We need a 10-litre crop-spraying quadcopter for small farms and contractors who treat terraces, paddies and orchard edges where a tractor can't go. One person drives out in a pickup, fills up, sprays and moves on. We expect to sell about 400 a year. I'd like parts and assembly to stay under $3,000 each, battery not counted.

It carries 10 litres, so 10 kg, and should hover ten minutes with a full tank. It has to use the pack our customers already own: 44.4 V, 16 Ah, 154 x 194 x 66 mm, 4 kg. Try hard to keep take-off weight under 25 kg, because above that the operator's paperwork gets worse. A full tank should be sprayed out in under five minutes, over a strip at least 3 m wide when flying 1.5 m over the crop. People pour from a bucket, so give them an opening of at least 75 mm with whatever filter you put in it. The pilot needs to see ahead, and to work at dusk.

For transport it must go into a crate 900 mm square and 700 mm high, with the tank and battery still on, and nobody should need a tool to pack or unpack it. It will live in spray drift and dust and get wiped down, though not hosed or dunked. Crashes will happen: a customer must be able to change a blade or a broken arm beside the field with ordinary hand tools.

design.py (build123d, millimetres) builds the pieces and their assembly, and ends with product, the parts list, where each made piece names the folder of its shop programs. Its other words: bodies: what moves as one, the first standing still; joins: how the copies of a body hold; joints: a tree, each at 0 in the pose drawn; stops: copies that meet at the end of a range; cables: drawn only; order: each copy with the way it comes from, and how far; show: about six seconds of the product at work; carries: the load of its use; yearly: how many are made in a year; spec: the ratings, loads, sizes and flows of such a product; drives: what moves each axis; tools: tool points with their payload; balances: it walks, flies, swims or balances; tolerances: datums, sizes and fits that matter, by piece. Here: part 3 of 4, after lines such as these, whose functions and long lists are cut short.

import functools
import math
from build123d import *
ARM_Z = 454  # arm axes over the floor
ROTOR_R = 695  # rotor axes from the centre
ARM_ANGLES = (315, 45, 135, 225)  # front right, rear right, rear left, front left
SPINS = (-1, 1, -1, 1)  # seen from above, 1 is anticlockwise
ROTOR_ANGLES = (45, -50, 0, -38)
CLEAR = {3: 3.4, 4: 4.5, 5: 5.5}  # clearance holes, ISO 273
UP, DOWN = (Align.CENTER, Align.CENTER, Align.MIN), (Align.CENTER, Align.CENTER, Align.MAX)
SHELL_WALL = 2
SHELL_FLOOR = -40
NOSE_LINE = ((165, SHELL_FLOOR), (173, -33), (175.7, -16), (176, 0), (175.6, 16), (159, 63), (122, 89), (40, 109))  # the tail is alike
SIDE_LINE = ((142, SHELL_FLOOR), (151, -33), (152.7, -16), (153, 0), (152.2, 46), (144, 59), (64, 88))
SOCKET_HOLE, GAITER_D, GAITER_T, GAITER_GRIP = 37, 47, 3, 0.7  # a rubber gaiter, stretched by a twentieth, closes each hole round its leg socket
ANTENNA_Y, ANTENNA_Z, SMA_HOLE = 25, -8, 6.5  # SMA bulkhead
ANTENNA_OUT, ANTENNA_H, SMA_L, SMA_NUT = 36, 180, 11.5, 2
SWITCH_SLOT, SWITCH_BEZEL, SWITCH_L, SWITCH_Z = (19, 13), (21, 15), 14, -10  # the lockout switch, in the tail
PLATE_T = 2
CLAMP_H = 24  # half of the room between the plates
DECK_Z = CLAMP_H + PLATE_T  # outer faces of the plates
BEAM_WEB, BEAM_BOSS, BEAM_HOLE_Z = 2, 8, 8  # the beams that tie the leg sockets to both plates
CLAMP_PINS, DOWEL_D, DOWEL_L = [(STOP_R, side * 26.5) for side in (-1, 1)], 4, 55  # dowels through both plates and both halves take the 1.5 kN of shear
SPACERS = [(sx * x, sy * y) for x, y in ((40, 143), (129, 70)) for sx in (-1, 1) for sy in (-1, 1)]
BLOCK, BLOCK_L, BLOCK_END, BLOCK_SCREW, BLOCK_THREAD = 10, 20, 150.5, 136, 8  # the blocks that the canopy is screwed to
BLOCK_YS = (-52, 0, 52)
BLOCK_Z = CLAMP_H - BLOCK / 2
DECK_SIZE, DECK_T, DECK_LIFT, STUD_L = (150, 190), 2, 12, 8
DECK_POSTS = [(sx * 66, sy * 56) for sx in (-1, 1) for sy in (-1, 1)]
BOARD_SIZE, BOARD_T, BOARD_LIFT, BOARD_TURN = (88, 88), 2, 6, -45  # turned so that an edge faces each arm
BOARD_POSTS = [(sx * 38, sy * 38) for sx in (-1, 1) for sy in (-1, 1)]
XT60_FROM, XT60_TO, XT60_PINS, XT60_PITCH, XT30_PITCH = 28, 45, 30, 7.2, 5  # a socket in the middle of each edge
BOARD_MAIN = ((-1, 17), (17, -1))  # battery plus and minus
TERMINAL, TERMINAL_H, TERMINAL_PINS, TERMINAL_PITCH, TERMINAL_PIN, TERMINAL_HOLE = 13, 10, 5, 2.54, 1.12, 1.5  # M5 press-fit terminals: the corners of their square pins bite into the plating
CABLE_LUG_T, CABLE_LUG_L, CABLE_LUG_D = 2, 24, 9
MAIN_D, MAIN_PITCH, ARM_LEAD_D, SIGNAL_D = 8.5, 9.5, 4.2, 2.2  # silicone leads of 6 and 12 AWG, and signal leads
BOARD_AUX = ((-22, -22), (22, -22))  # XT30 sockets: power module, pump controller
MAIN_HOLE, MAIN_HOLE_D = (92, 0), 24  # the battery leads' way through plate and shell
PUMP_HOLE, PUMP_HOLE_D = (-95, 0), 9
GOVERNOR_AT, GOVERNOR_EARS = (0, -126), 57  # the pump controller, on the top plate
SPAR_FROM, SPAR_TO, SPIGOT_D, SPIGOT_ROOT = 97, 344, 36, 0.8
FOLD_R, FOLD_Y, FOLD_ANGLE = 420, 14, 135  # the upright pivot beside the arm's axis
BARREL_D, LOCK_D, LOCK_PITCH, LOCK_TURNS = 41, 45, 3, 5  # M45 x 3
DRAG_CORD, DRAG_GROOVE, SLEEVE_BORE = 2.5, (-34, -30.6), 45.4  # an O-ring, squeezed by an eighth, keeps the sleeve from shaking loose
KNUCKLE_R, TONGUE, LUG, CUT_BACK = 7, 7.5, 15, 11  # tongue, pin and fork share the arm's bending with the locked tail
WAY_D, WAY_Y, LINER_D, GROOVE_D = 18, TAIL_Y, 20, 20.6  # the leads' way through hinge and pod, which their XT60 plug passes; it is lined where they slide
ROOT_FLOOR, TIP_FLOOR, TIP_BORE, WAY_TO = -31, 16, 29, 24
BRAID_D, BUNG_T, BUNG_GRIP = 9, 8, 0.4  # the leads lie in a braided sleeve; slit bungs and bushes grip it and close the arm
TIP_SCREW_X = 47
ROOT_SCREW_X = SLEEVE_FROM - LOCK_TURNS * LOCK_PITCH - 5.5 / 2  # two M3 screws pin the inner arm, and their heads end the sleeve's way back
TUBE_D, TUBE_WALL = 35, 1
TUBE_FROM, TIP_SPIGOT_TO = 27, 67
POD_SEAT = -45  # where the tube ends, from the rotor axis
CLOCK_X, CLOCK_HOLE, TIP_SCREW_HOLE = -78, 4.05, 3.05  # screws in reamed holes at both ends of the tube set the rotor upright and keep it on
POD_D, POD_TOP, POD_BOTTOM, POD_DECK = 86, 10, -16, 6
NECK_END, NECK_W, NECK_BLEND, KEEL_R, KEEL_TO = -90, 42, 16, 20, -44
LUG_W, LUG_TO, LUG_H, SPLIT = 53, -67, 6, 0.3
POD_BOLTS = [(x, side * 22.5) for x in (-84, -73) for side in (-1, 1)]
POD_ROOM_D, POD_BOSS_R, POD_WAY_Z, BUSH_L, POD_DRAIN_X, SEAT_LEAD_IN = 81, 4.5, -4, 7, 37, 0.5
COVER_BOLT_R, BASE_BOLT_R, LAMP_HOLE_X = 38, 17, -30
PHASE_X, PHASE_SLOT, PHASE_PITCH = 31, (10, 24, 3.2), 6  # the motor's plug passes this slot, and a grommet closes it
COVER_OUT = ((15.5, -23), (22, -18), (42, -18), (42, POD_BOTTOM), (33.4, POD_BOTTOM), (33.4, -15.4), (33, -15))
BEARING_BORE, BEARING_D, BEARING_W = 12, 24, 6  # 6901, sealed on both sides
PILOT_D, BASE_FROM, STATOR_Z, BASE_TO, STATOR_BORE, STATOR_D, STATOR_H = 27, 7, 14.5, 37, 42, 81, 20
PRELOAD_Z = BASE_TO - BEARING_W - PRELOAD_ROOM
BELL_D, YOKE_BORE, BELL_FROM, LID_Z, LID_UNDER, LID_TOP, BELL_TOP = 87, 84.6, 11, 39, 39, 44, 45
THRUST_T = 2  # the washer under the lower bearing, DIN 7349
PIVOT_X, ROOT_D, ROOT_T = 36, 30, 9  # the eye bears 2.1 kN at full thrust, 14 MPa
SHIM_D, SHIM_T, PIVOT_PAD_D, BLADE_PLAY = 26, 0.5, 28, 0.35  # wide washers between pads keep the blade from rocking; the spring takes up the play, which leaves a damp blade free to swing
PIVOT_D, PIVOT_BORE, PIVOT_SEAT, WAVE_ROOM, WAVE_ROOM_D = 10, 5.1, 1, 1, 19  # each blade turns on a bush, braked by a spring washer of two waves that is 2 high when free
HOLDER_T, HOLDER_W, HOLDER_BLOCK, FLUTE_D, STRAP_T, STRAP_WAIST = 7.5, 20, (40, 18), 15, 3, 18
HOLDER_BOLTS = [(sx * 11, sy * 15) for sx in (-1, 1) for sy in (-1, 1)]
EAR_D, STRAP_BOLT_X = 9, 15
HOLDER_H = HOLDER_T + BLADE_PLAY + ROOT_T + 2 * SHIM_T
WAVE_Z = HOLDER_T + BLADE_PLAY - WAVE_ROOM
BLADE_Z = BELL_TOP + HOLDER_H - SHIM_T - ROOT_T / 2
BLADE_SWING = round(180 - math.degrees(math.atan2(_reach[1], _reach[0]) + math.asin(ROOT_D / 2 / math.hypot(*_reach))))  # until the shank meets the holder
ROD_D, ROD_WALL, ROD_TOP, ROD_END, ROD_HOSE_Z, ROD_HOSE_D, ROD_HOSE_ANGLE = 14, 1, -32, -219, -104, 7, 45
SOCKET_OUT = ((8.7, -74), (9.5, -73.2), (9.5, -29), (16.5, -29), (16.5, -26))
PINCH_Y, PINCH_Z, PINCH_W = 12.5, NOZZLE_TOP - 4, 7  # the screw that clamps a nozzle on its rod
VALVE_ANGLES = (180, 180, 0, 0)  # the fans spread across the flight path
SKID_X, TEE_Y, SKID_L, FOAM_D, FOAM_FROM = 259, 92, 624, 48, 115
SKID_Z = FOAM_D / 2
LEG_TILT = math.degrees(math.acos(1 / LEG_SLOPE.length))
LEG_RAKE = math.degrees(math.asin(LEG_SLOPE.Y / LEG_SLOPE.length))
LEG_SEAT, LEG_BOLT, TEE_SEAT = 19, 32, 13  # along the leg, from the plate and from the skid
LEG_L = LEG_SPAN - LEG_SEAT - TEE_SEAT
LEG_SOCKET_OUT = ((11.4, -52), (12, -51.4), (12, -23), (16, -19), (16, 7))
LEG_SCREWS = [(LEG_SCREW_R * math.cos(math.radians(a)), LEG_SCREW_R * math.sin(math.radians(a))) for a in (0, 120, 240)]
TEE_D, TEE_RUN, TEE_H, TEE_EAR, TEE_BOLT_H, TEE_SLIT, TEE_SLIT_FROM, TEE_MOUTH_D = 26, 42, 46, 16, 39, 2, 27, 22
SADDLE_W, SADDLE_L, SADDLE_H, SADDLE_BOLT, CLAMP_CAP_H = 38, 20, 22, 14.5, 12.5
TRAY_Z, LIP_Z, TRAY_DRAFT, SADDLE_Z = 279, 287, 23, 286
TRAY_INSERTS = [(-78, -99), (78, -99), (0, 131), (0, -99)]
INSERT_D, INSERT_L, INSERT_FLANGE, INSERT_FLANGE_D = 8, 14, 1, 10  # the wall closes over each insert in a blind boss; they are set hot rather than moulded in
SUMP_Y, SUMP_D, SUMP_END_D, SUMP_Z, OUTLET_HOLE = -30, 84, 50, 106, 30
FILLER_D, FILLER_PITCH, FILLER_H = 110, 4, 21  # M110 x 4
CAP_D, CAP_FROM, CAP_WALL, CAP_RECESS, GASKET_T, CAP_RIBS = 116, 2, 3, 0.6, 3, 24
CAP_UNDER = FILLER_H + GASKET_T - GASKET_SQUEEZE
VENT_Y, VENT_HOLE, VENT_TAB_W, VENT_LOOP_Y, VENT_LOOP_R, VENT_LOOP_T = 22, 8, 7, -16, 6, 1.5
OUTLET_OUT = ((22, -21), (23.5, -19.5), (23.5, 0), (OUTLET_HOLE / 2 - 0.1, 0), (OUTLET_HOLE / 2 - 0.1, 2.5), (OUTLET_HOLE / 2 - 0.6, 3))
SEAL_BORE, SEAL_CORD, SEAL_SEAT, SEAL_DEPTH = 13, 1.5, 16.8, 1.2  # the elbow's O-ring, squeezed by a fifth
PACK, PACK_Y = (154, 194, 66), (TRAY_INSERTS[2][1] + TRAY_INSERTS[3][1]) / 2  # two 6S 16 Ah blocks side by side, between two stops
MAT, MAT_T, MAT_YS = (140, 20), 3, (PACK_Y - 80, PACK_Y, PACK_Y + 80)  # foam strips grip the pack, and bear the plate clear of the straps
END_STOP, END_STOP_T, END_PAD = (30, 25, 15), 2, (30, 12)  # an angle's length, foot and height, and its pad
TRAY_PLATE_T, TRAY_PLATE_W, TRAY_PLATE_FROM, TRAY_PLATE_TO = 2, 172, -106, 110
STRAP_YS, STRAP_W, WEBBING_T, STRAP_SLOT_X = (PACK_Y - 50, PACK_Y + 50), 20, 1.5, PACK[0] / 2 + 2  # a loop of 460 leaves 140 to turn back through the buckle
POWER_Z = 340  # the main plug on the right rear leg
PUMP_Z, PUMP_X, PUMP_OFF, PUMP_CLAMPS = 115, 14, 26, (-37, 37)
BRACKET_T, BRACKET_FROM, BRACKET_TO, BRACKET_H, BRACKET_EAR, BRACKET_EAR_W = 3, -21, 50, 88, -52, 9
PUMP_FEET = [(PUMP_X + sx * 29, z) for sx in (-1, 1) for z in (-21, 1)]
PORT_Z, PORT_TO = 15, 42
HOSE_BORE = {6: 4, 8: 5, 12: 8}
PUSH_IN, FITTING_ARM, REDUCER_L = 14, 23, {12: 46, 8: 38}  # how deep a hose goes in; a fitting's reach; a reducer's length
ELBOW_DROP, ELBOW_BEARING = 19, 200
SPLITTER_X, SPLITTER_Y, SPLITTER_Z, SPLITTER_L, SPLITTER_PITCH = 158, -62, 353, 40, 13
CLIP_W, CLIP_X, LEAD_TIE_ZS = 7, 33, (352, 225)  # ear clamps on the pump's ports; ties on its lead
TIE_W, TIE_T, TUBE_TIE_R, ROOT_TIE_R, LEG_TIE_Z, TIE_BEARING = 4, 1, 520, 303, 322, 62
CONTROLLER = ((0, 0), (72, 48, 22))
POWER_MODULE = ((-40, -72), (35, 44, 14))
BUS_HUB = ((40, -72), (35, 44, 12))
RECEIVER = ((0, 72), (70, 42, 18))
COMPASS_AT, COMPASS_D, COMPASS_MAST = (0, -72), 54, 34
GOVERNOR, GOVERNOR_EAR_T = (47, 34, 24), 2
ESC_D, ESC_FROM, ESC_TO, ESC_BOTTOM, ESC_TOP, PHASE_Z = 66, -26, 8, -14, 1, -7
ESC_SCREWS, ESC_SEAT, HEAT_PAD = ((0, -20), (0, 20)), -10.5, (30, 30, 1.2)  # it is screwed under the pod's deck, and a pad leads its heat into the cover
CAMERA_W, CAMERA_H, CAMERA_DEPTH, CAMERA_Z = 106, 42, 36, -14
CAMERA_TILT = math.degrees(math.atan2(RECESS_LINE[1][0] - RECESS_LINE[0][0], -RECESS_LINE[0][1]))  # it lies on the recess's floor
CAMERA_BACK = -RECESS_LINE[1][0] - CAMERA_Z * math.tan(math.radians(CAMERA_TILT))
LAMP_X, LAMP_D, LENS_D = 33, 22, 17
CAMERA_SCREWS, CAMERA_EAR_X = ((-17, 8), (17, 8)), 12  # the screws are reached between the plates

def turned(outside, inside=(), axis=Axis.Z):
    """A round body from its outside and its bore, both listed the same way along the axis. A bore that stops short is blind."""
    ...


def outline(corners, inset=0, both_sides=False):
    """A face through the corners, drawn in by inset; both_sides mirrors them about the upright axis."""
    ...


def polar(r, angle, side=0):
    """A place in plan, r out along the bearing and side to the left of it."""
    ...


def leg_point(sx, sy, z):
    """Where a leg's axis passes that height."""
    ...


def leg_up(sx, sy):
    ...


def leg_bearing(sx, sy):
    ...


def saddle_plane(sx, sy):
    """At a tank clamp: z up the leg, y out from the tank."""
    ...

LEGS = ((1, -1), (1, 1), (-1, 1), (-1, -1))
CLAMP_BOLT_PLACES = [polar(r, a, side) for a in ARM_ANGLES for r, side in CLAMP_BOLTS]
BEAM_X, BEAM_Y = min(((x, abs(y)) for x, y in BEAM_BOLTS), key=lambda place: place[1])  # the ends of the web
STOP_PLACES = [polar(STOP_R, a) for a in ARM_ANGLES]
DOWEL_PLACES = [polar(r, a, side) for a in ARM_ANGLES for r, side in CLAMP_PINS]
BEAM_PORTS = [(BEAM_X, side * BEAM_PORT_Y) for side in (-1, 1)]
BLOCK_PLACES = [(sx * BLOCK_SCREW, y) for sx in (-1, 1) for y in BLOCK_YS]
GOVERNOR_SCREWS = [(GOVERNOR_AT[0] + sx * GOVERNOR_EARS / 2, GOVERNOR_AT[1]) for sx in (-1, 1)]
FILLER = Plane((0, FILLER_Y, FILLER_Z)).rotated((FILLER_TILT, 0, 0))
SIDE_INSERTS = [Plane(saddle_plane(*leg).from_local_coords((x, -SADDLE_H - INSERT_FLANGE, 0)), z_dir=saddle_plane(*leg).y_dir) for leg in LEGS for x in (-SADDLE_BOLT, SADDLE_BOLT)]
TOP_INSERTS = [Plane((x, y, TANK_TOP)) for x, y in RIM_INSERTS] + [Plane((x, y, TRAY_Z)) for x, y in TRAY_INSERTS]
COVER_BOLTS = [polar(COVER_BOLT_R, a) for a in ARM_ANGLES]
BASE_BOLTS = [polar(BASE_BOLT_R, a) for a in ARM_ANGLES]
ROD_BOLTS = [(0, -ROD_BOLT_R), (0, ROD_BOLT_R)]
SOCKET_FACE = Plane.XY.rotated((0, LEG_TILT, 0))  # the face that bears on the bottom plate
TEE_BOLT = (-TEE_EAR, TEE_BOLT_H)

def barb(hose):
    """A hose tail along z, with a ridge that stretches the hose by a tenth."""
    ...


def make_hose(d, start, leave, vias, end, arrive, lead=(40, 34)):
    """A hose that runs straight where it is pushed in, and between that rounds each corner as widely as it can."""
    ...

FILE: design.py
def make_pump():
    """Motor, diaphragm head with its two ports, pressure switch and foot."""
    with BuildPart() as pump:
        with BuildSketch():
            RectangleRounded(46, 42, 5)
        extrude(amount=24, both=True)
        add(turned(((18, -64), (21, -61), (21, -24))))
        with BuildSketch(Plane.XY.offset(24)):
            with Locations((0, -4)):
                RectangleRounded(38, 28, 6)
        extrude(amount=26, taper=4)
        with Locations((0, 0, PORT_Z)):
            Cylinder(7, 2 * (PORT_TO - PUSH_IN), rotation=(0, 90, 0))
            with Locations(*[Plane((side * (PORT_TO - PUSH_IN), 0, 0), z_dir=(side, 0, 0)).location for side in (-1, 1)]):
                add(barb(12))
            Cylinder(3, 2 * PORT_TO, rotation=(0, 90, 0), mode=Mode.SUBTRACT)
        with BuildSketch(Plane.XZ.offset(-PUMP_OFF)):
            with Locations((0, -10)):
                RectangleRounded(68, 40, 4)
            with Locations(*[(x - PUMP_X, z) for x, z in PUMP_FEET]):
                Circle(CLEAR[4] / 2, mode=Mode.SUBTRACT)
        extrude(amount=3)
        with Locations((0, 20, -10)):
            Box(34, 6, 26)
        add(turned(((2.05, -64), (2.05, -58), (14.5, -58), (14.5, -26), (2.05, -26), (2.05, -20), (12, -20), (12, -6))), mode=Mode.SUBTRACT)
    return pump.part


def make_pump_rotor():
    """Armature, shaft and the eccentric that works the diaphragm."""
    with BuildPart() as rotor:
        add(turned(((2, -63.5), (2, -57), (6, -57), (6, -52), (14, -52), (14, -28), (2, -28), (2, -8))))
        with Locations((1.5, 0, -13)):
            Cylinder(9.5, 7)
    return rotor.part


def make_pump_cover():
    with BuildPart() as cover:
        with BuildSketch(Plane.XZ.offset(21)):
            RectangleRounded(42, 46, 4)
            with GridLocations(37, 41, 2, 2):
                Circle(4.5)
        extrude(amount=4)
        with BuildSketch(Plane.XZ.offset(25)):
            RectangleRounded(28, 32, 7)
        extrude(amount=2, taper=25)
        with BuildSketch(Plane.XZ.offset(25)):  # its screws' heads
            with GridLocations(37, 41, 2, 2):
                Circle(2.2)
            with Locations((-17.5, 0), (17.5, 0), (0, 19.5), (0, -19.5)):
                Circle(1.8)
        extrude(amount=1.4)
    return cover.part


def make_insert():
    """Closed at its inner end. Its knurl and barbs, 8.4 across, melt into the boss and bear a landing's 400 N at 1.2 MPa; they are left off"""
    with BuildPart() as insert:
        add(turned(((INSERT_D / 2 - 0.5, INSERT_FLANGE - INSERT_L), (INSERT_D / 2 + 0.03, INSERT_FLANGE - INSERT_L + 1), (INSERT_D / 2 + 0.03, 0))))
        Cylinder(INSERT_FLANGE_D / 2, INSERT_FLANGE, align=UP)
        with Locations((0, 0, INSERT_FLANGE)):
            Cylinder(5 / 2, INSERT_L - 1.5, align=DOWN, mode=Mode.SUBTRACT)
    return insert.part


def make_strainer():
    with BuildPart() as basket:
        add(turned(((34, -8), (42, 3), (48.5, 3), (48.5, 4))))
        add(turned(((33.4, -7.2), (41.6, 4))), mode=Mode.SUBTRACT)
        with BuildSketch(Plane.XY.offset(-8)):  # the mesh
            for r, count in ((10, 6), (19, 12), (28, 18)):
                with PolarLocations(r, count):
                    Circle(2.5)
        extrude(amount=1, mode=Mode.SUBTRACT)
    return basket.part


def make_module(size, r=3):
    """A closed box with rounded edges, standing on z = 0."""
    with BuildPart() as module:
        with BuildSketch():
            RectangleRounded(size[0], size[1], r)
        extrude(amount=size[2])
        chamfer(module.faces().sort_by(Axis.Z)[-1].edges(), 1)
    return module.part


def make_governor():
    with BuildPart() as module:
        add(make_module(GOVERNOR))
        with BuildSketch():
            SlotCenterToCenter(GOVERNOR_EARS, 12)
            with GridLocations(GOVERNOR_EARS, 1, 2, 1):
                Circle(CLEAR[3] / 2, mode=Mode.SUBTRACT)
        extrude(amount=GOVERNOR_EAR_T)
    return module.part

def make_compass():
    with BuildPart() as compass:
        add(turned(((13, 0), (13, 3), (5, 6), (5, COMPASS_MAST), (COMPASS_D / 2, COMPASS_MAST), (COMPASS_D / 2, COMPASS_MAST + 9), (COMPASS_D / 2 - 6, COMPASS_MAST + 14))))
    return compass.part


def plug_section(w, h):
    """The keyed outline of the XT plugs."""
    return outline([(-w / 2, -h / 2), (w / 2 - h / 3, -h / 2), (w / 2, -h / 6), (w / 2, h / 6), (w / 2 - h / 3, h / 2), (-w / 2, h / 2)])


def make_plug_socket(w, h, length):
    with BuildPart() as socket:
        Box(w, h, length, align=UP)
        extrude(Plane.XY.offset(length) * plug_section(w - 2, h - 2), amount=7, dir=(0, 0, -1), mode=Mode.SUBTRACT)
    return socket.part


def make_plug(w, h, length):
    with BuildPart() as plug:
        extrude(plug_section(w, h), amount=length, dir=(0, 0, 1))
        extrude(plug_section(w - 1.96, h - 1.96), amount=7, dir=(0, 0, -1))
    return plug.part


def make_power_socket():
    with BuildPart() as socket:
        with BuildSketch():
            RectangleRounded(SADDLE_W, SADDLE_L, 3)
            with Locations((-SADDLE_BOLT, 0), (SADDLE_BOLT, 0)):
                Circle(CLEAR[5] / 2, mode=Mode.SUBTRACT)
        extrude(amount=2.5)
        with BuildSketch():
            RectangleRounded(19, 44, 5)
        extrude(amount=22)
        extrude(Plane.XY.offset(22).rotated((0, 0, 90)) * plug_section(22, 10), amount=7, dir=(0, 0, -1), mode=Mode.SUBTRACT)
    return socket.part


def make_battery_strap():
    wide, high = PACK[0], PACK[2] + MAT_T + TRAY_PLATE_T
    with BuildPart() as strap:
        with BuildSketch(Plane.XZ):
            with Locations((0, high / 2)):
                RectangleRounded(wide + 2 * WEBBING_T, high + 2 * WEBBING_T, WEBBING_T)
                Rectangle(wide, high, mode=Mode.SUBTRACT)
            with Locations((wide / 2 - 10, high + WEBBING_T)):  # the end that is turned back
                Rectangle(wide - 20, WEBBING_T, align=(Align.MAX, Align.MIN))
        extrude(amount=STRAP_W / 2, both=True)
        with Locations((wide / 2 - 9, 0, high)):  # the buckle
            Box(10, STRAP_W + 6, 2 * WEBBING_T + 0.5, align=UP)
    return strap.part


def make_camera():
    """A lens barrel on its board; z = 0 is the inside of the housing's front."""
    with BuildPart() as camera:
        Box(19, 19, 12, align=DOWN)
        Cylinder(LENS_D / 2 - 0.05, SHELL_WALL + 0.5, align=UP)
        add(turned(((7, SHELL_WALL + 0.5), (5.5, SHELL_WALL + 1.8), (2.5, SHELL_WALL + 2.6))))
    return camera.part


def make_head_lamp():
    """Three LEDs that stand out from the lamp's round front."""
    with BuildPart() as lamp:
        Cylinder(LAMP_D / 2 + 1.5, 8, align=DOWN)
        Cylinder(LAMP_D / 2 - 0.05, SHELL_WALL, align=UP)
        with Locations((0, 0, SHELL_WALL)):
            with PolarLocations(5.2, 3, 90):
                Cone(4, 2.4, 1.2, align=UP)
    return lamp.part


def make_antenna_jack():
    """An SMA bulkhead jack along z; its flange bears on z = 0."""
    with BuildPart() as jack:
        with BuildSketch():
            RegularPolygon(4, 6, major_radius=False)
        extrude(amount=-2)
        Cylinder(2, 7, align=DOWN)
        Cylinder(6.35 / 2, SMA_L, align=UP)
    return jack.part


def make_antenna_nut():
    with BuildPart() as nut:
        with BuildSketch():
            RegularPolygon(4, 6, major_radius=False)
            Circle(6.35 / 2, mode=Mode.SUBTRACT)
        extrude(amount=SMA_NUT)
    return nut.part


def make_antenna():
    """A whip on a knuckle: screwed on along +x, upright along z."""
    with BuildPart() as antenna:
        add(turned(((4.8, 0), (4.8, 12), (4, 13), (4, ANTENNA_OUT)), axis=Axis.X))
        with Locations((ANTENNA_OUT, 0, 0)):
            add(turned(((3, -7), (5.5, -5), (6, 10), (6, 95), (3.2, 135), (2.6, ANTENNA_H - 2), (1.4, ANTENNA_H))))
        add(turned(((6.35 / 2, 0), (6.35 / 2, 9)), axis=Axis.X), mode=Mode.SUBTRACT)
    return antenna.part


def make_lockout_switch():
    """A sealed rocker switch that snaps into the shell; its bezel bears on z = 0."""
    wide, high = SWITCH_SLOT
    with BuildPart() as switch:
        with BuildSketch():
            RectangleRounded(*SWITCH_BEZEL, 1.5)
        extrude(amount=2)
        with BuildSketch():
            RectangleRounded(wide - 0.2, high - 0.2, 1)
        extrude(amount=-SWITCH_L)
        with Locations((0, 0, -SHELL_WALL - 0.3)):  # barbs
            Box(wide + 0.8, 5, 2, align=DOWN)
        with Locations((0, 0, 2.2)):  # the rocker
            Box(14, 9, 3, rotation=(0, 8, 0))
        with Locations((-5, 0, -SWITCH_L), (5, 0, -SWITCH_L)):  # tabs
            Box(0.8, 4.8, 7, align=DOWN)
    return switch.part


# ---------------------------------------------------------------- Where the copies stand, and how they go together
PLACES, BODIES = {}, {"frame": []}
JOINS, JOINTS, STOPS, DRIVES, CABLES, ORDER = [], [], [], [], [], []
FLOOR = Location()
BODY = Pos(0, 0, ARM_Z)
X, Y, Z = Vector(1, 0, 0), Vector(0, 1, 0), Vector(0, 0, 1)


def put(piece, place, body="frame"):
    """Adds a copy of the piece, and gives its name."""
    PLACES.setdefault(piece, []).append(place)
    BODIES.setdefault(body, []).append(name := f"{piece}-{len(PLACES[piece])}")
    return name


def point(frame, at):
    return (frame * Pos(Vector(at))).position


def way(frame, along):
    return (point(frame, along) - frame.position).normalized()


def numbers(vector):
    return [round(v, 4) + 0 for v in vector]


def aimed(frame, at, along=Z):
    """A place whose z points along."""
    return frame * Plane(at, z_dir=along).location


def step(copies, frame=None, along=Z, travel=40):
    """The copies come from that way."""
    copies = [copies] if isinstance(copies, str) else list(copies)
    return {"put": copies, "from": numbers(way(frame, along)), "travel": travel} if frame else {"put": copies}


def group(name, *steps):
    ORDER.append({"group": name, "steps": list(steps)})
    return "@" + name


def fasten(piece, frame, places, along=Z, body="frame"):
    """Screws with their heads toward along, or nuts on that side: the step that puts them in."""
    length = float(piece.rpartition("x")[2]) if "x" in piece else 6
    return step([put(piece, aimed(frame, at, along), body) for at in places], frame, along, length + 4)


def level(places, z):
    return [(x, y, z) for x, y in places]


def join(how, first, *others):
    JOINS.extend([first, other, how] for other in others)


def hinge(name, on, frame, at, along=Z, **more):
    JOINTS.append({"name": name, "type": "hinge", "on": on, "moves": name, "at": numbers(point(frame, at)), "axis": numbers(way(frame, along)), **more})


def cable(d, finish, *stations):
    """Each station is (body, frame, place) or (body, frame, place, heading); without one, it heads from its neighbour to the next."""
    spots = [point(s[1], s[2]) for s in stations]
    heads = [way(s[1], s[3]) if len(s) > 3 else ((spots[k + 1] - spots[k]).normalized() + (spots[k] - spots[k - 1]).normalized()).normalized() for k, s in enumerate(stations)]
    CABLES.append({"d": d, "finish": finish, "through": [[s[0], numbers(p), numbers(h)] for s, p, h in zip(stations, spots, heads)]})


def inside(*stations):
    """Stations in the body's own coordinates: (place) or (place, heading)."""
    return [("frame", BODY, *s) if len(s) == 2 else ("frame", BODY, s) for s in stations]


ARMS = [BODY * Rot(0, 0, angle) for angle in ARM_ANGLES]
MOTORS = [arm * Pos(ROTOR_R, 0, 0) for arm in ARMS]
BOARD = BODY * Pos(0, 0, -CLAMP_H + BOARD_LIFT) * Rot(0, 0, BOARD_TURN)
BOARD_TOP = -CLAMP_H + BOARD_LIFT + BOARD_T
LUGS = [BOARD * Pos(x, y, BOARD_T + TERMINAL_H) * Rot(0, 0, -BOARD_TURN) for x, y in BOARD_MAIN]
DECK_TOP = DECK_Z + DECK_LIFT + DECK_T
XT60, XT30, QS8, MR60 = (15.6, 8.2), (10.2, 5.2), (24, 12), (20.5, 8.2)
PLUG_L = 9
RED, BLACK, GREY, HOSE = "red rubber", "black rubber", "grey rubber", "white plastic"


def build_arm(n):
    """A whole arm. The drive's lead is threaded plug first through tube, hinge and inner arm; the slit bungs and bushes then close round it."""
    arm, fold, lock = ARMS[n - 1], f"fold {n}", f"lock {n}"
    pivot = arm * Pos(FOLD_R, 0, 0)
    spar, collar, root = put("Inner arm", arm), put("Arm collar", arm), put("Hinge root", pivot)
    sleeve = put("Lock sleeve", pivot * Rot(0, 90, 0), lock)
    tip, outer = put("Hinge tip", pivot, fold), put("Outer arm", pivot * Pos(TUBE_FROM, 0, 0) * Rot(0, 90, 0), fold)
    join("glue", root, spar)
    join("glue", tip, outer)
    liner, drag = put("Lead liner", aimed(pivot, (ROOT_FLOOR, WAY_Y, 0), X)), put("Sleeve ring", aimed(pivot, (sum(DRAG_GROOVE) / 2, 0, 0), X))
    bushes = [put("Hinge bush", aimed(pivot, (0, FOLD_Y, side * TONGUE), Z * side), fold) for side in (1, -1)]
    grip = put("Lead bush", aimed(pivot, (CUT_BACK, WAY_Y, 0), X), fold)
    inner_bung, outer_bung = put("Arm bung", arm * Plane.YZ.offset(SPAR_FROM).location), put("Tube bung", arm * Plane.YZ.offset(ROTOR_R + POD_SEAT - BUNG_T).location, fold)
    join("press", root, liner)
    join("press", tip, *bushes, grip)
    join("press", spar, inner_bung)
    join("press", outer, outer_bung)
    locked = group(f"hinge root {n}", step(root), step(liner, arm, X, 45), step(drag, arm, -X, 100), step(sleeve, arm, -X, 115))
    tubed = group(f"outer arm {n}", step(tip), step(bushes[0], arm, Z, 25), step(bushes[1], arm, -Z, 25), step(outer, arm, X, 45),
                  *[fasten("Button screw M3x5", pivot, [(TIP_SCREW_X, side * TUBE_D / 2, 0)], Y * side, fold) for side in (-1, 1)], step(outer_bung, arm, X, 15), *build_drive(n), step(grip, arm, -X, 50))
    JOINTS.append({"name": lock, "type": "screw", "on": "frame", "moves": lock, "at": numbers(pivot.position), "axis": numbers(way(arm, -X)), "pitch": LOCK_PITCH, "range": [0, 360 * LOCK_TURNS],
                   "holds_by": [drag, sleeve]})
    stowed = {lock: 360 * LOCK_TURNS, f"blade {n}a": 90, f"blade {n}b": -90, f"rotor {n}": (ARM_ANGLES[n - 1] + 90 - ROTOR_ANGLES[n - 1] + 180) % 360 - 180}
    hinge(fold, "frame", pivot, (0, FOLD_Y, 0), range=[0, FOLD_ANGLE], after=stowed)
    pins = [fasten("Screw M3x5", pivot, [(ROOT_SCREW_X, side * BARREL_D / 2, 0)], Y * side) for side in (-1, 1)]
    STOPS.extend({"joint": fold, "at": at, "between": [tip, root]} for at in (0, FOLD_ANGLE))
    STOPS.extend({"joint": lock, "at": at, "between": [sleeve, other]} for at, other in ((0, tip), (360 * LOCK_TURNS, pins[0]["put"][0])))
    return group(f"arm {n}", step(spar), step(collar, arm, -X, 85), step(locked, arm, X, 50), *pins,
                 step(tubed, arm, X, 40), step(put("Hinge pin", pivot * Pos(0, FOLD_Y, LUG)), arm, Z, 40), fasten("Lock nut M5", pivot, [(0, FOLD_Y, -LUG)], -Z), step(inner_bung, arm, -X, 15))


def build_drive(n):
    """Motor, pod and controller: the steps that clamp them on the tube."""
    at, fold, rotor = MOTORS[n - 1], f"fold {n}", f"rotor {n}"
    spun = at * Rot(0, 0, ROTOR_ANGLES[n - 1] - ARM_ANGLES[n - 1])
    lid, magnets, shaft = put("Bell lid", spun, rotor), put("Magnet ring", spun, rotor), put("Rotor shaft", spun, rotor)
    base, stator, pod = put("Motor base", at, fold), put("Stator", at, fold), put("Motor pod", at, fold)
    bearings = [(put("Bearing outer ring", at * Pos(0, 0, z), fold), put("Bearing inner ring", spun * Pos(0, 0, z), rotor)) for z in (BASE_FROM, BASE_TO - BEARING_W)]
    cover, esc, lamp, cap = put("Pod cover", at, fold), put("Speed controller", at, fold), put("Position lamp", at, fold), put("Pod cap", at, fold)
    join("glue", lid, magnets)
    join("press", lid, shaft)
    join("glue", base, stator)
    join("press", base, bearings[0][0])
    join("glue", cover, lamp)
    join("clamp", f"Outer arm-{n}", pod, cap)
    join("glue", lid, fan_cover := put("Bell cover", spun * Pos(0, 0, LID_TOP), rotor))
    bell = group(f"bell {n}", step(lid), step(magnets, at, -Z, 10), step(fan_cover, at, Z, 10), step(shaft, at, Z, 45), step(put("Lid spacer", spun * Pos(0, 0, BASE_TO), rotor), at, -Z, 35))
    motor = group(f"motor {n}", step(base), step(stator, at, Z, 30), step(put("Bearing spring", at * Pos(0, 0, PRELOAD_Z), fold), at, Z, 15), step(bearings[1], at, Z, 10), step(bell, at, Z, 40),
                  step(put("Bearing spacer", spun * Pos(0, 0, BASE_FROM + BEARING_W), rotor), at, -Z, 30), step(bearings[0], at, -Z, 10),
                  step(put("Thrust washer", spun * Pos(0, 0, BASE_FROM - THRUST_T), rotor), at, -Z, 10), fasten("Button screw M5x10", spun, [(0, 0, BASE_FROM - THRUST_T)], -Z, rotor))
    join("press", pod, bush := put("Lead bush", aimed(at, (POD_SEAT, 0, POD_WAY_Z), X), fold))
    join("snap", pod, grommet := put("Phase grommet", at * Pos(PHASE_X, 0, 0), fold))
    join("press", esc, plug := put("Phase plug", at * Pos(0, 0, PHASE_Z) * Plane.YZ.offset(ESC_TO).location, fold))
    join("glue", esc, pad := put("Thermal pad", at * Pos((ESC_FROM + ESC_TO) / 2, 0, ESC_BOTTOM - HEAT_PAD[2]), fold))
    drive = group(f"drive {n}", step(pod), step(motor, at, Z, 15), {**fasten("Screw M4x12", at, level(BASE_BOLTS, POD_DECK), -Z, fold), "travel": 40}, step(grommet, at, -Z, 30),
                  step(esc, at, -Z, 30), fasten("Screw M3x20", at, level(ESC_SCREWS, ESC_SEAT), -Z, fold), {"put": [plug], "path": [numbers(way(at, X) * 9), [0, 0, -20]]}, step(bush, at, -X, 55),
                  step(pad, at, -Z, 10), step(cover, at, -Z, 10), fasten("Button screw M3x8", at, level(COVER_BOLTS, COVER_OUT[1][1]), -Z, fold), step(lamp, at, -Z, 15))
    hinge(rotor, fold, at, (0, 0, 0))
    # 0.095 N m an ampere: with air through its winding the 2.5 kW motor bears 32 A for good, and 53 A at peak. Only a full pack gives that speed; the propeller takes the peak torque at 4000 rpm.
    DRIVES.append({"joint": rotor, "by": [stator, magnets], "rated": 3, "peak": 5, "speed": 4500 * 6, "brake": False})
    for y in (-PHASE_PITCH, 0, PHASE_PITCH):
        cable(ARM_LEAD_D, BLACK, (fold, at, (ESC_TO + PLUG_L, y, PHASE_Z), X), (fold, at, (PHASE_X, y, POD_DECK), Z), (fold, at, (PHASE_X, y, STATOR_Z - 3), Z))
    cable(1.2, GREY, (fold, at, (ESC_FROM, 14, -11), -X), (fold, at, (-33, 9, -10), -Y), (fold, at, (LAMP_HOLE_X, 0, -14.5), -Z))
    return [step(drive, at, X, 55), fasten("Button screw M4x6", at, [(CLOCK_X, 0, -KEEL_R)], -Z, fold), step(cap, at, Z, 25), fasten("Screw M3x20", at, level(POD_BOLTS, LUG_H), Z, fold)]


def build_propeller(n):
    rotor = f"rotor {n}"
    hub = MOTORS[n - 1] * Rot(0, 0, ROTOR_ANGLES[n - 1] - ARM_ANGLES[n - 1]) * Pos(0, 0, BELL_TOP)
    steps = [step(put("Blade holder", hub, rotor), hub, Z, 10), fasten("Screw M3x14", hub, level(HOLDER_BOLTS, HOLDER_T), Z, rotor)]
    ends = [hub * Rot(0, 0, turn) * Pos(PIVOT_X, 0, 0) for turn in (0, 180)]
    steps += [step([put(piece, end * Pos(0, 0, WAVE_Z + z), rotor) for end in ends], hub, Z, 15) for piece, z in (("Pivot bush", -PIVOT_SEAT), ("Wave spring", 0), ("Blade washer", WAVE_ROOM))]
    blades = [put("Blade CCW" if SPINS[n - 1] > 0 else "Blade CW", end * Pos(0, 0, BLADE_Z - BELL_TOP), f"blade {n}{k}") for end, k in zip(ends, "ab")]
    steps.append(step(blades, hub, Z, 25))
    washers = [put("Blade washer", end * Pos(0, 0, HOLDER_H - SHIM_T), rotor) for end in ends]
    steps += [step(washers, hub, Z, 10), step(put("Blade strap", hub * Pos(0, 0, HOLDER_H), rotor), hub, Z, 15)]
    for size, x in (("Screw M4x12", STRAP_BOLT_X), ("Screw M5x20", PIVOT_X)):
        steps.append(fasten(size, hub, [(side * x, 0, HOLDER_H + STRAP_T) for side in (-1, 1)], Z, rotor))
    for end, k, blade, washer in zip(ends, "ab", blades, washers):
        hinge(f"blade {n}{k}", rotor, end, (0, 0, HOLDER_T), range=[-BLADE_SWING, BLADE_SWING], holds_by=[washer, blade])
    return steps


ROD_WAY = Vector(-math.sin(math.radians(ROD_HOSE_ANGLE)), 0, math.cos(math.radians(ROD_HOSE_ANGLE)))
ROD_REDUCER = Vector(-ROD_D / 2, 0, ROD_HOSE_Z) + ROD_WAY * 44  # the middle of the reducer


def make_nozzle_hose():
    with BuildPart() as hose:
        with BuildLine() as path:
            FilletPolyline((0, 0, ROD_END), (0, 0, ROD_HOSE_Z - ROD_D / 2), ROD_REDUCER - ROD_WAY * (REDUCER_L[8] / 2 - PUSH_IN), radius=20)
        with BuildSketch(Plane.XY.offset(ROD_END)):
            Circle(6 / 2)
            Circle(HOSE_BORE[6] / 2, mode=Mode.SUBTRACT)
        sweep(path=path.wire())
    return hose.part


def build_nozzle(n):
    at, fold = MOTORS[n - 1], f"fold {n}"
    turned_to = at * Rot(0, 0, VALVE_ANGLES[n - 1] - ARM_ANGLES[n - 1])
    socket, rod = put("Rod socket", at, fold), put("Drop rod", at * Pos(0, 0, ROD_END), fold)
    nozzle, cap, hose = put("Nozzle body", turned_to, fold), put("Nozzle cap", turned_to, fold), put("Nozzle hose", at, fold)
    reducer = put("Nozzle reducer", aimed(at, ROD_REDUCER, ROD_WAY), fold)
    join("glue", rod, socket)
    join("clamp", nozzle, rod)
    join("press", nozzle, hose)
    join("press", reducer, hose)
    return [step(put("Rod pad", at * Pos(0, 0, SOCKET_OUT[-1][1]), fold), at, -Z, 10), step(socket, at, -Z, 10), fasten("Screw M3x12", at, level(ROD_BOLTS, SOCKET_OUT[2][1]), -Z, fold),
            step(rod, at, -Z, 50), {"put": [hose], "in_place": "threaded"}, step([nozzle, cap], at, -Z, 25),
            fasten("Screw M3x12", turned_to, [(PINCH_W / 2, PINCH_Y, PINCH_Z)], X, fold), fasten("Lock nut M3", turned_to, [(-PINCH_W / 2, PINCH_Y, PINCH_Z)], -X, fold), step(reducer, at, ROD_WAY, 18)]


def put_grommets(z):
    """Where the battery leads and the pump lead pass the wall at that height."""
    return [put(name, BODY * Pos(*at, z)) for name, at in (("Main grommet", MAIN_HOLE), ("Small grommet", PUMP_HOLE))]


def build_frame():
    """Plates, power board and arms."""
    arms = [build_arm(n) for n in (1, 2, 3, 4)]
    board = put("Power board", BOARD)
    edges = [BOARD * Rot(0, 0, angle - BOARD_TURN) * Pos(0, 0, BOARD_T + XT60[1] / 2) for angle in ARM_ANGLES]
    sockets = [put("Arm socket", edge * Plane.YZ.offset(XT60_FROM).location) for edge in edges]
    plugs = [put("Arm plug", edge * Plane.YZ.offset(XT60_TO).location) for edge in edges]
    taps = [put("Aux socket", BOARD * Pos(x, y, BOARD_T)) for x, y in BOARD_AUX]
    tap_plugs = [put("Aux plug", BOARD * Pos(x, y, BOARD_T + 9)) for x, y in BOARD_AUX]
    join("solder", board, *sockets, *taps)
    for socket, plug in zip(sockets + taps, plugs + tap_plugs):
        join("press", socket, plug)
    terminals = [put("Main terminal", BOARD * Pos(x, y, BOARD_T)) for x, y in BOARD_MAIN]
    join("press", board, *terminals)
    wired = group("power board", step(board), step(sockets + taps, BODY, Z, 10), step(terminals, BODY, Z, 10))
    blocks = [put("Canopy block", BODY * Pos(math.copysign(BLOCK_END, x), y, BLOCK_Z) * Rot(0, 0, 180 * (x < 0))) for x, y in BLOCK_PLACES]
    top = group("top plate", step(put("Top plate", BODY * Pos(0, 0, CLAMP_H))), step(blocks, BODY, -Z, 10), fasten("Screw M3x8", BODY, level(BLOCK_PLACES, DECK_Z)),
                step([put("Deck standoff", BODY * Pos(x, y, DECK_Z)) for x, y in DECK_POSTS], BODY, Z, 12), step([put("Board standoff", BODY * Pos(x, y, DECK_Z)) for x, y in GOVERNOR_SCREWS], BODY, Z, 12),
                fasten("Lock nut M3", BODY, level(DECK_POSTS + GOVERNOR_SCREWS, CLAMP_H), -Z))
    lower, upper = [put("Root clamp", arm * Rot(180, 0, 0)) for arm in ARMS], [put("Root clamp", arm) for arm in ARMS]
    bottom, grommets = put("Bottom plate", BODY * Pos(0, 0, -DECK_Z)), put_grommets(-DECK_Z)
    join("snap", bottom, *grommets)
    nuts = [put("Clinch nut M4", aimed(BODY, at, -Z)) for at in level(CLAMP_BOLT_PLACES, -DECK_Z)]
    dowels = [put("Clamp dowel", BODY * Pos(x, y, -DOWEL_L / 2)) for x, y in DOWEL_PLACES]
    join("press", bottom, *nuts, *dowels)
    beams = []
    for n, at in enumerate((BODY, BODY * Rot(0, 0, 180)), 1):
        beam, grommet = put("Leg beam", at), put("Small grommet", aimed(at, (BEAM_X - BEAM_WEB / 2, 0, BEAM_HOLE_Z), X))
        join("snap", beam, grommet)
        beams += [step(group(f"leg beam {n}", step(beam), step(grommet, at, X, 8)), BODY, Z, 55), fasten("Screw M3x8", at, level(BEAM_PORTS, -DECK_Z), -Z)]
    return [step(bottom), step(nuts, BODY, -Z, 8), step(dowels, BODY, Z, 10), step([put("Spacer", BODY * Pos(x, y, 0)) for x, y in SPACERS], BODY, Z, 10),
            step([put("Board standoff", aimed(BODY, at, -Z)) for at in level(SPACERS, -DECK_Z)], BODY, -Z, 12), *beams,
            step(grommets, BODY, Z, 8), step([put("Board standoff", BOARD * Pos(x, y, -BOARD_LIFT)) for x, y in BOARD_POSTS], BODY, Z, 12),
            fasten("Lock nut M3", BOARD, level(BOARD_POSTS, -BOARD_LIFT - PLATE_T), -Z), step(wired, BODY, Z, 10), fasten("Screw M3x6", BOARD, level(BOARD_POSTS, BOARD_T)),
            step([put("Cable lug", at) for at in LUGS], BODY, Z, 10), fasten("Button screw M5x10", BOARD, level(BOARD_MAIN, BOARD_T + TERMINAL_H + CABLE_LUG_T)),
            step(lower, BODY, Z, 60), *[step(arm, BODY, Z, 60) for arm in arms],
            *[step(plug, arm, X, 12) for plug, arm in zip(plugs, ARMS)], step(tap_plugs, BODY, Z, 15), step(upper, BODY, Z, 40), step(top, BODY, Z, 30),
            fasten("Screw M4x60", BODY, level(CLAMP_BOLT_PLACES, DECK_Z)), fasten("Screw M3x8", BODY, level(STOP_PLACES, DECK_Z)), fasten("Screw M3x12", BODY, level(SPACERS, DECK_Z))]


NOSE = BODY * Pos(0, CAMERA_BACK, CAMERA_Z) * Rot(90 + CAMERA_TILT, 0, 0)
SHELL_SIDE = SIDE_LINE[3][0] - 0.2  # at the antennas
SHELL_TAIL = NOSE_LINE[3][0] - 0.05  # at the lockout switch


def build_lower_shell():
    shell, housing = put("Lower shell", BODY), put("Camera housing", NOSE)
    eyes = [put("Camera", NOSE * Pos(0, 0, CAMERA_DEPTH - SHELL_WALL))] + [put("Head lamp", NOSE * Pos(side * LAMP_X, 0, CAMERA_DEPTH - SHELL_WALL)) for side in (-1, 1)]
    join("glue", housing, *eyes)
    nose = group("camera module", step(housing), step(eyes, NOSE, -Z, 42))
    jacks = [step(put("Antenna jack", aimed(BODY, (side * (SHELL_SIDE - SHELL_WALL - 0.1), ANTENNA_Y, ANTENNA_Z), X * side)), BODY, X * -side, 14) for side in (1, -1)]
    nuts = [step(put("Antenna nut", aimed(BODY, (side * (SHELL_SIDE + 0.1), ANTENNA_Y, ANTENNA_Z), X * side)), BODY, X * side, 14) for side in (1, -1)]
    whips = [step(put("Antenna", BODY * Pos(side * (SHELL_SIDE + 0.1 + SMA_NUT), ANTENNA_Y, ANTENNA_Z) * Rot(0, 0, 180 * (side < 0))), BODY, X * side, 14) for side in (1, -1)]
    grommets = put_grommets(SHELL_FLOOR)
    join("snap", shell, *grommets)
    gaiters = [put("Socket gaiter", Pos(leg_point(*leg, ARM_Z + SHELL_FLOOR + SHELL_WALL + GAITER_T / 2) - Z * GAITER_T / 2) * Rot(0, 0, leg_bearing(*leg))) for leg in LEGS]
    join("glue", shell, *gaiters)
    switch = put("Lockout switch", BODY * Plane((0, SHELL_TAIL, SWITCH_Z), x_dir=X, z_dir=Y).location)
    join("snap", shell, switch)
    tray = group("lower shell", step(shell), step(nose, BODY, -Y, 20), fasten("Tapping screw 2.9x9.5", NOSE, level(CAMERA_SCREWS, -SHELL_WALL), -Z), *jacks, *nuts, step(grommets, BODY, -Z, 8),
                 step(gaiters, BODY, Z, 50))
    return [step(tray, BODY, -Z, 50), {**fasten("Screw M3x6", BODY, level(SPACERS, -DECK_Z - BOARD_LIFT - SHELL_WALL), -Z), "travel": 25}, *whips, step(switch, BODY, Y, 30)]


def leg_frame(sx, sy, z):
    """On a leg at that height: z up the leg, y toward the rear."""
    up = leg_up(sx, sy)
    return Plane(leg_point(sx, sy, z), x_dir=Y.cross(up), z_dir=up).location


def build_landing_gear():
    steps, pinched = [], []
    for sx, sy in LEGS:
        top = Pos(leg_point(sx, sy, ARM_Z - DECK_Z)) * Rot(0, 0, leg_bearing(sx, sy)) * Rot(0, -LEG_TILT, 0)
        foot = Plane(leg_point(sx, sy, SKID_Z), x_dir=Y * sy, z_dir=(Y * sy).cross(leg_up(sx, sy))).location * Rot(0, 0, LEG_RAKE)
        leg, tee = put("Leg", top * Pos(0, 0, -LEG_SEAT - LEG_L)), put("Skid tee", foot)
        join("clamp", tee, leg)
        steps += [step(put("Leg socket", top), top, -Z, 30), fasten("Screw M4x60", top * SOCKET_FACE.location, level(LEG_SCREWS, 2 * DECK_Z)), step(leg, top, -Z, 40),
                  fasten("Screw M4x30", top, [(LEG_SOCKET_OUT[1][0], 0, -LEG_BOLT)], X), fasten("Lock nut M4", top, [(-LEG_SOCKET_OUT[1][0], 0, -LEG_BOLT)], -X), step(tee, top, -Z, 40)]
        out = 1 if way(foot, Z).X * sx > 0 else -1
        for piece, at, half in (("Screw M4x16", TEE_BOLT, 5), ("Screw M4x35", (0, 0), TEE_D / 2 + 0.5)):
            pinched += [fasten(piece, foot, [(*at, out * half)], Z * out), fasten("Lock nut M4", foot, [(*at, -out * half)], Z * -out)]
    sleeves = []
    for sx in (1, -1):
        rail = Plane((sx * SKID_X, -SKID_L / 2, SKID_Z), x_dir=Y.cross(leg_up(sx, 1)), z_dir=Y).location
        steps.append(step(skid := put("Skid", rail), FLOOR, -Y, SKID_L))
        for along, z in ((-Y, 0), (Y, SKID_L / 2 + FOAM_FROM)):
            sleeves.append(step(sleeve := put("Skid sleeve", rail * Pos(0, 0, z)), FLOOR, along, SKID_L / 2 - FOAM_FROM + 5))
            join("press", skid, sleeve)
    return steps + pinched + sleeves


OUTLET = Pos(0, SUMP_Y, SUMP_Z)
ELBOW = OUTLET * Pos(0, 0, OUTLET_OUT[0][1]) * Rot(0, 0, ELBOW_BEARING)
TRAY = Pos(0, 0, TRAY_Z + MAT_T)


def build_tank():
    tank, neck, outlet = put("Tank", FLOOR), put("Filler neck", FILLER.location), put("Tank outlet", OUTLET)
    inserts = [put("Tank insert", plane.location) for plane in TOP_INSERTS + SIDE_INSERTS]
    join("weld", tank, neck, outlet)
    join("press", tank, *inserts)
    plate, straps = put("Battery plate", TRAY), [put("Battery strap", TRAY * Pos(0, y, 0)) for y in STRAP_YS]
    over, under = ([put("Battery mat", TRAY * Pos(0, y, z)) for y in MAT_YS] for z in (TRAY_PLATE_T, -MAT_T))
    join("glue", plate, *over, *under)
    tray = group("battery plate", step(plate), step(over, FLOOR, Z, 10), step(under, FLOOR, -Z, 10), *[{"put": [strap], "in_place": "threaded"} for strap in straps])
    stops = []
    for n, turn in enumerate((0, 180), 1):
        at = TRAY * Pos(0, PACK_Y, TRAY_PLATE_T) * Rot(0, 0, turn) * Pos(0, PACK[1] / 2 + MAT_T, 0)
        join("glue", stop := put("Battery stop", at), pad := put("Stop pad", at * Pos(0, 0, END_STOP[2] - END_PAD[1] / 2) * Rot(90, 0, 0)))
        stops.append(step(group(f"battery stop {n}", step(stop), step(pad, at, -Y, 10)), FLOOR, Z, 30))
    fitted = group("tank", step(tank), step(neck, FILLER.location, Z, 15), step(outlet, FLOOR, -Z, 10), step(inserts[:len(TOP_INSERTS)], FLOOR, Z, 40),
                   *[step(insert, plane.location, Z, 30) for insert, plane in zip(inserts[len(TOP_INSERTS):], SIDE_INSERTS)],
                   step(put("Outlet seal", ELBOW * Pos(0, 0, SEAL_DEPTH / 2)), FLOOR, -Z, 6), step(put("Elbow", ELBOW), FLOOR, -Z, 12),
                   step([put("Plate washer", Pos(x, y, TRAY_Z + INSERT_FLANGE)) for x, y in TRAY_INSERTS], FLOOR, Z, 30), step(tray, FLOOR, Z, 30), *stops,
                   step([put("Plate washer", TRAY * Pos(x, y, TRAY_PLATE_T)) for x, y in TRAY_INSERTS[:2]], FLOOR, Z, 30),
                   fasten("Button screw M5x12", TRAY, level(TRAY_INSERTS, TRAY_PLATE_T + END_STOP_T)))
    steps = [step(fitted, FLOOR, -Z, 330)]
    for n, leg in enumerate(LEGS, 1):
        at = saddle_plane(*leg).location
        saddle, cap = put("Tank saddle", at * Rot(0, 0, 180)), put("Leg clamp", at)
        join("clamp", f"Leg-{n}", saddle, cap)
        steps += [{"put": [saddle], "path": [numbers(way(at, Z) * 45), [-14 * leg[0], 0, 0], [0, 260 * leg[1], 0]]}, step(cap, at, Y, 20), fasten("Screw M5x45", at, [(x, CLAMP_CAP_H, 0) for x in (-SADDLE_BOLT, SADDLE_BOLT)], Y)]
    return steps


def build_cap():
    at = FILLER.location
    cap, gasket = put("Tank cap", at, "cap"), put("Cap gasket", at * Pos(0, 0, CAP_UNDER - GASKET_T), "cap")
    vent = put("Vent", at * Pos(0, VENT_Y, CAP_UNDER + CAP_WALL), "cap")
    join("press", cap, gasket)
    join("snap", cap, vent)
    closure = group("cap", step(cap), step(gasket, at, -Z, 25), step(vent, at, Z, 10))
    JOINTS.append({"name": "cap", "type": "screw", "on": "frame", "moves": "cap", "at": numbers(at.position), "axis": numbers(way(at, Z)), "pitch": FILLER_PITCH, "range": [0, 5 * 360], "comes_out": True})
    join("rests", strainer := put("Strainer", at), "Filler neck-1")
    return [step(strainer, at, Z, 35), step(closure, at, Z, 25)]


def clamp_on_leg(n, frame, along):
    """Two clamp halves round a leg; the screws come from along, after what they hold."""
    halves = [put("Leg clamp", frame * Rot(0, 0, turn)) for turn in (0, 180)]
    join("clamp", f"Leg-{n}", *halves)
    return [step(half, frame, Y * side, 20) for half, side in zip(halves, (1, -1))]


def bolt_on_leg(frame, along, thick):
    places = lambda y: [(x, y * along.Y, 0) for x in (-SADDLE_BOLT, SADDLE_BOLT)]
    return [fasten("Screw M5x35", frame, places(CLAMP_CAP_H + thick), along), fasten("Lock nut M5", frame, places(-CLAMP_CAP_H), -along)]


OUTFLOW_L = 2 * PUSH_IN + 16
PUMP_LEG = leg_frame(-1, -1, PUMP_Z)

PUMP = PUMP_LEG * Pos(PUMP_X, -CLAMP_CAP_H - BRACKET_T - PUMP_OFF, 0)
PUMP_TEE = PUMP * Pos(PUSH_IN - PORT_TO - OUTFLOW_L + PUSH_IN - FITTING_ARM - 1, 0, PORT_Z)
STUB_L = 2 * PUSH_IN + 14
INTAKE = ELBOW * Pos(FITTING_ARM - 2 * PUSH_IN + STUB_L + REDUCER_L[12] / 2, 0, -ELBOW_DROP) * Rot(0, 90, 0)
SPLITTERS = [Pos(side * SPLITTER_X, SPLITTER_Y, SPLITTER_Z) for side in (1, -1)]
RIGHT_RISER = ((-286, -112, 58), (-190, -108, 20), (-69, -70, 40), (22, -37, 66), (88, -52, 104), (146, -84, 166), (178, -94, 250), (165, -72, 312))
LEFT_RISER = ((-192, -86, 282), (-168, -67, 316))


def make_suction_hose():
    return make_hose(12, point(INTAKE, Z * (REDUCER_L[12] / 2 - PUSH_IN)), way(INTAKE, Z), [], point(PUMP, (PORT_TO - PUSH_IN, 0, PORT_Z)), way(PUMP, -X), (38, 42))


def make_riser(side):
    """From the pump's tee to the Y piece on that side."""
    along = Z * -side
    return make_hose(8, point(PUMP_TEE, along * (FITTING_ARM - PUSH_IN)), way(PUMP_TEE, along), RIGHT_RISER if side > 0 else LEFT_RISER, (side * SPLITTER_X, SPLITTER_Y, SPLITTER_Z + PUSH_IN), Z, (40, 26))


def build_pump():
    stations = [PUMP_LEG * Pos(0, 0, z) for z in PUMP_CLAMPS]
    steps = [s for at in stations for s in clamp_on_leg(4, at, -Y)]
    steps.append(step(put("Pump bracket", PUMP_LEG * Plane.XZ.offset(CLAMP_CAP_H).location), PUMP_LEG, -Y, 20))
    steps += [s for at in stations for s in bolt_on_leg(at, -Y, BRACKET_T)]
    pump, rotor = put("Pump", PUMP), put("Pump rotor", PUMP, "pump")
    steps += [step([pump, rotor, put("Pump cover", PUMP)], PUMP, -Y, 30), fasten("Screw M4x12", PUMP, [(x - PUMP_X, PUMP_OFF - 3, z) for x, z in PUMP_FEET], -Y),
              fasten("Lock nut M4", PUMP, [(x - PUMP_X, PUMP_OFF + BRACKET_T, z) for x, z in PUMP_FEET], Y)]
    hinge("pump", "frame", PUMP, (0, 0, -40))
    DRIVES.append({"joint": "pump", "by": [pump, rotor], "rated": 0.1, "peak": 0.2, "speed": 3000 * 6, "brake": False})
    stub, intake = put("Outlet hose", ELBOW * Pos(FITTING_ARM - PUSH_IN, 0, -ELBOW_DROP) * Rot(0, 90, 0)), put("Suction reducer", INTAKE)
    outflow, tee = put("Pump hose", PUMP * Pos(PUSH_IN - PORT_TO, 0, PORT_Z) * Rot(0, -90, 0)), put("Tee", PUMP_TEE)
    suction, risers, splitters = put("Suction hose", FLOOR), [put("Right riser", FLOOR), put("Left riser", FLOOR)], [put("Y piece", at) for at in SPLITTERS]
    join("press", stub, "Elbow-1", intake)
    join("press", suction, intake, pump)
    join("press", outflow, pump, tee)
    clips = [put("Hose clip", PUMP * Plane((side * CLIP_X, 0, PORT_Z), x_dir=Z, z_dir=-X).location) for side in (1, -1)]
    for clip, hose in zip(clips, (suction, outflow)):
        join("clamp", clip, hose)
    for riser, splitter in zip(risers, splitters):
        join("press", riser, tee, splitter)
    steps += [step(stub, INTAKE, Z, 18), step(intake, INTAKE, Z, 18), step(outflow, PUMP, -X, 18), step(clips[1], PUMP, -X, 45), step(tee, PUMP, -X, 18), step(clips[0], PUMP, X, 15),
              *[{"put": [hose], "in_place": "threaded"} for hose in (suction, *risers)], step(splitters, FLOOR, Z, 16)]
    for n, (sx, riser) in enumerate(zip((1, -1), risers)):
        at, hose = leg_point(sx, -1, LEG_TIE_Z), Vector((RIGHT_RISER if sx > 0 else LEFT_RISER)[-1])
        across = hose - at - leg_up(sx, -1) * (hose - at).dot(leg_up(sx, -1))
        tie = put("Leg tie", Plane(at, x_dir=across, z_dir=leg_up(sx, -1)).location)
        join("tie", tie, f"Leg-{1 + 3 * n}")
        steps.append({"put": [tie], "in_place": "tied"})
    middle, along = point(ELBOW, (FITTING_ARM - PUSH_IN + STUB_L / 2, 0, -ELBOW_DROP)), way(ELBOW, X)
    across = (Vector(RIGHT_RISER[2]) + Vector(RIGHT_RISER[3])) / 2 - middle
    hanger = put("Riser tie", Plane(middle, x_dir=across - along * across.dot(along), z_dir=along).location)
    join("tie", hanger, stub)
    ties = [put("Lead tie", leg_frame(-1, -1, z) * Rot(0, 0, -90)) for z in LEAD_TIE_ZS]
    join("tie", "Leg-4", *ties)
    return steps + [{"put": [tie], "in_place": "tied"} for tie in (hanger, *ties)]


def build_arm_hose(n):
    """From a Y piece under the arm to the reducer at the drop rod, tied twice."""
    arm, fold = ARMS[n - 1], f"fold {n}"
    sx, sy = LEGS[n - 1]
    side, splitter = -sx * sy, SPLITTERS[sx < 0]
    ties = [put("Root tie", arm * Pos(ROOT_TIE_R, 0, 0) * Rot(side * TIE_BEARING, 0, 0) * Rot(0, 90, 0)), put("Tube tie", arm * Pos(TUBE_TIE_R, 0, 0) * Rot(0, 90, 0), fold)]
    join("tie", ties[0], f"Hinge root-{n}")
    join("tie", ties[1], f"Outer arm-{n}")
    mouth = (0, sy * SPLITTER_PITCH / 2, SPLITTER_L)
    start = [("frame", splitter, Vector(mouth) - Z * PUSH_IN, Z), ("frame", splitter, mouth, Z)]
    start += inside((sx * 172, -100, -24)) if sy < 0 else inside(((sx * 162, -22, -30), Y), ((sx * 166, 90, -26), Y))
    end = Vector(ROTOR_R, 0, 0) + ROD_REDUCER + ROD_WAY * (REDUCER_L[8] / 2)
    cable(8, HOSE, *start, ("frame", arm, (256, side * 27, -11)), ("frame", arm, (ROOT_TIE_R, side * polar(BARREL_D / 2 + 4.2, TIE_BEARING)[1], -polar(BARREL_D / 2 + 4.2, TIE_BEARING)[0]), X),
          ("frame", arm, (372, side * 20, -25)), (fold, arm, (452, 0, -28)), (fold, arm, (TUBE_TIE_R, 0, -TUBE_D / 2 - 4.2), X), (fold, arm, (580, 0, -31)), (fold, arm, end, -ROD_WAY), (fold, arm, end - ROD_WAY * PUSH_IN, -ROD_WAY))
    return [{"put": [tie], "in_place": "tied"} for tie in ties]


POWER_LEG = leg_frame(1, 1, POWER_Z)
POWER = POWER_LEG * Plane((0, CLAMP_CAP_H, 0), x_dir=-X, z_dir=Y).location


def build_electrics():
    deck = put("Deck", BODY * Pos(0, 0, DECK_Z + DECK_LIFT))
    modules = [put(name, BODY * Pos(*at, DECK_TOP)) for name, at in (("Controller pad", CONTROLLER[0]), ("Power module", POWER_MODULE[0]), ("Bus hub", BUS_HUB[0]), ("Receiver", RECEIVER[0]),
                                                                     ("Satellite receiver", COMPASS_AT))]
    join("glue", modules[0], controller := put("Flight controller", BODY * Pos(*CONTROLLER[0], DECK_TOP + MAT_T)))  # its foam pad damps the rotors' shaking
    join("glue", deck, *modules)
    socket, plug = put("Power socket", POWER), put("Battery plug", POWER * Pos(0, 0, 22) * Rot(0, 0, 90))
    join("press", socket, plug)
    pack = put("Battery", TRAY * Pos(0, PACK_Y, TRAY_PLATE_T + MAT_T))
    for n in (1, 2):
        join("tie", f"Battery strap-{n}", "Battery plate-1", pack)
    return [step(put("Pump controller", BODY * Pos(*GOVERNOR_AT, DECK_Z + BOARD_LIFT)), BODY, Z, 10), fasten("Screw M3x6", BODY, level(GOVERNOR_SCREWS, DECK_Z + BOARD_LIFT + GOVERNOR_EAR_T)),
            step(deck, BODY, Z, 20), fasten("Screw M3x8", BODY, level(DECK_POSTS, DECK_TOP)), step(modules, BODY, Z, 10), step(controller, BODY, Z, 10),
            *clamp_on_leg(2, POWER_LEG, Y), step(socket, POWER, Z, 15), *bolt_on_leg(POWER_LEG, Y, 2.5),
            {"put": [pack], "path": [[0, 0, 14], [0, 270, 0]]}, step(plug, POWER, Z, 12),
            step(put("Canopy", BODY), BODY, Z, 120),
            *[fasten("Button screw M3x8", BODY, [(side * (SIDE_LINE[3][0] - 0.3), y, BLOCK_Z) for y in BLOCK_YS], X * side) for side in (1, -1)]]
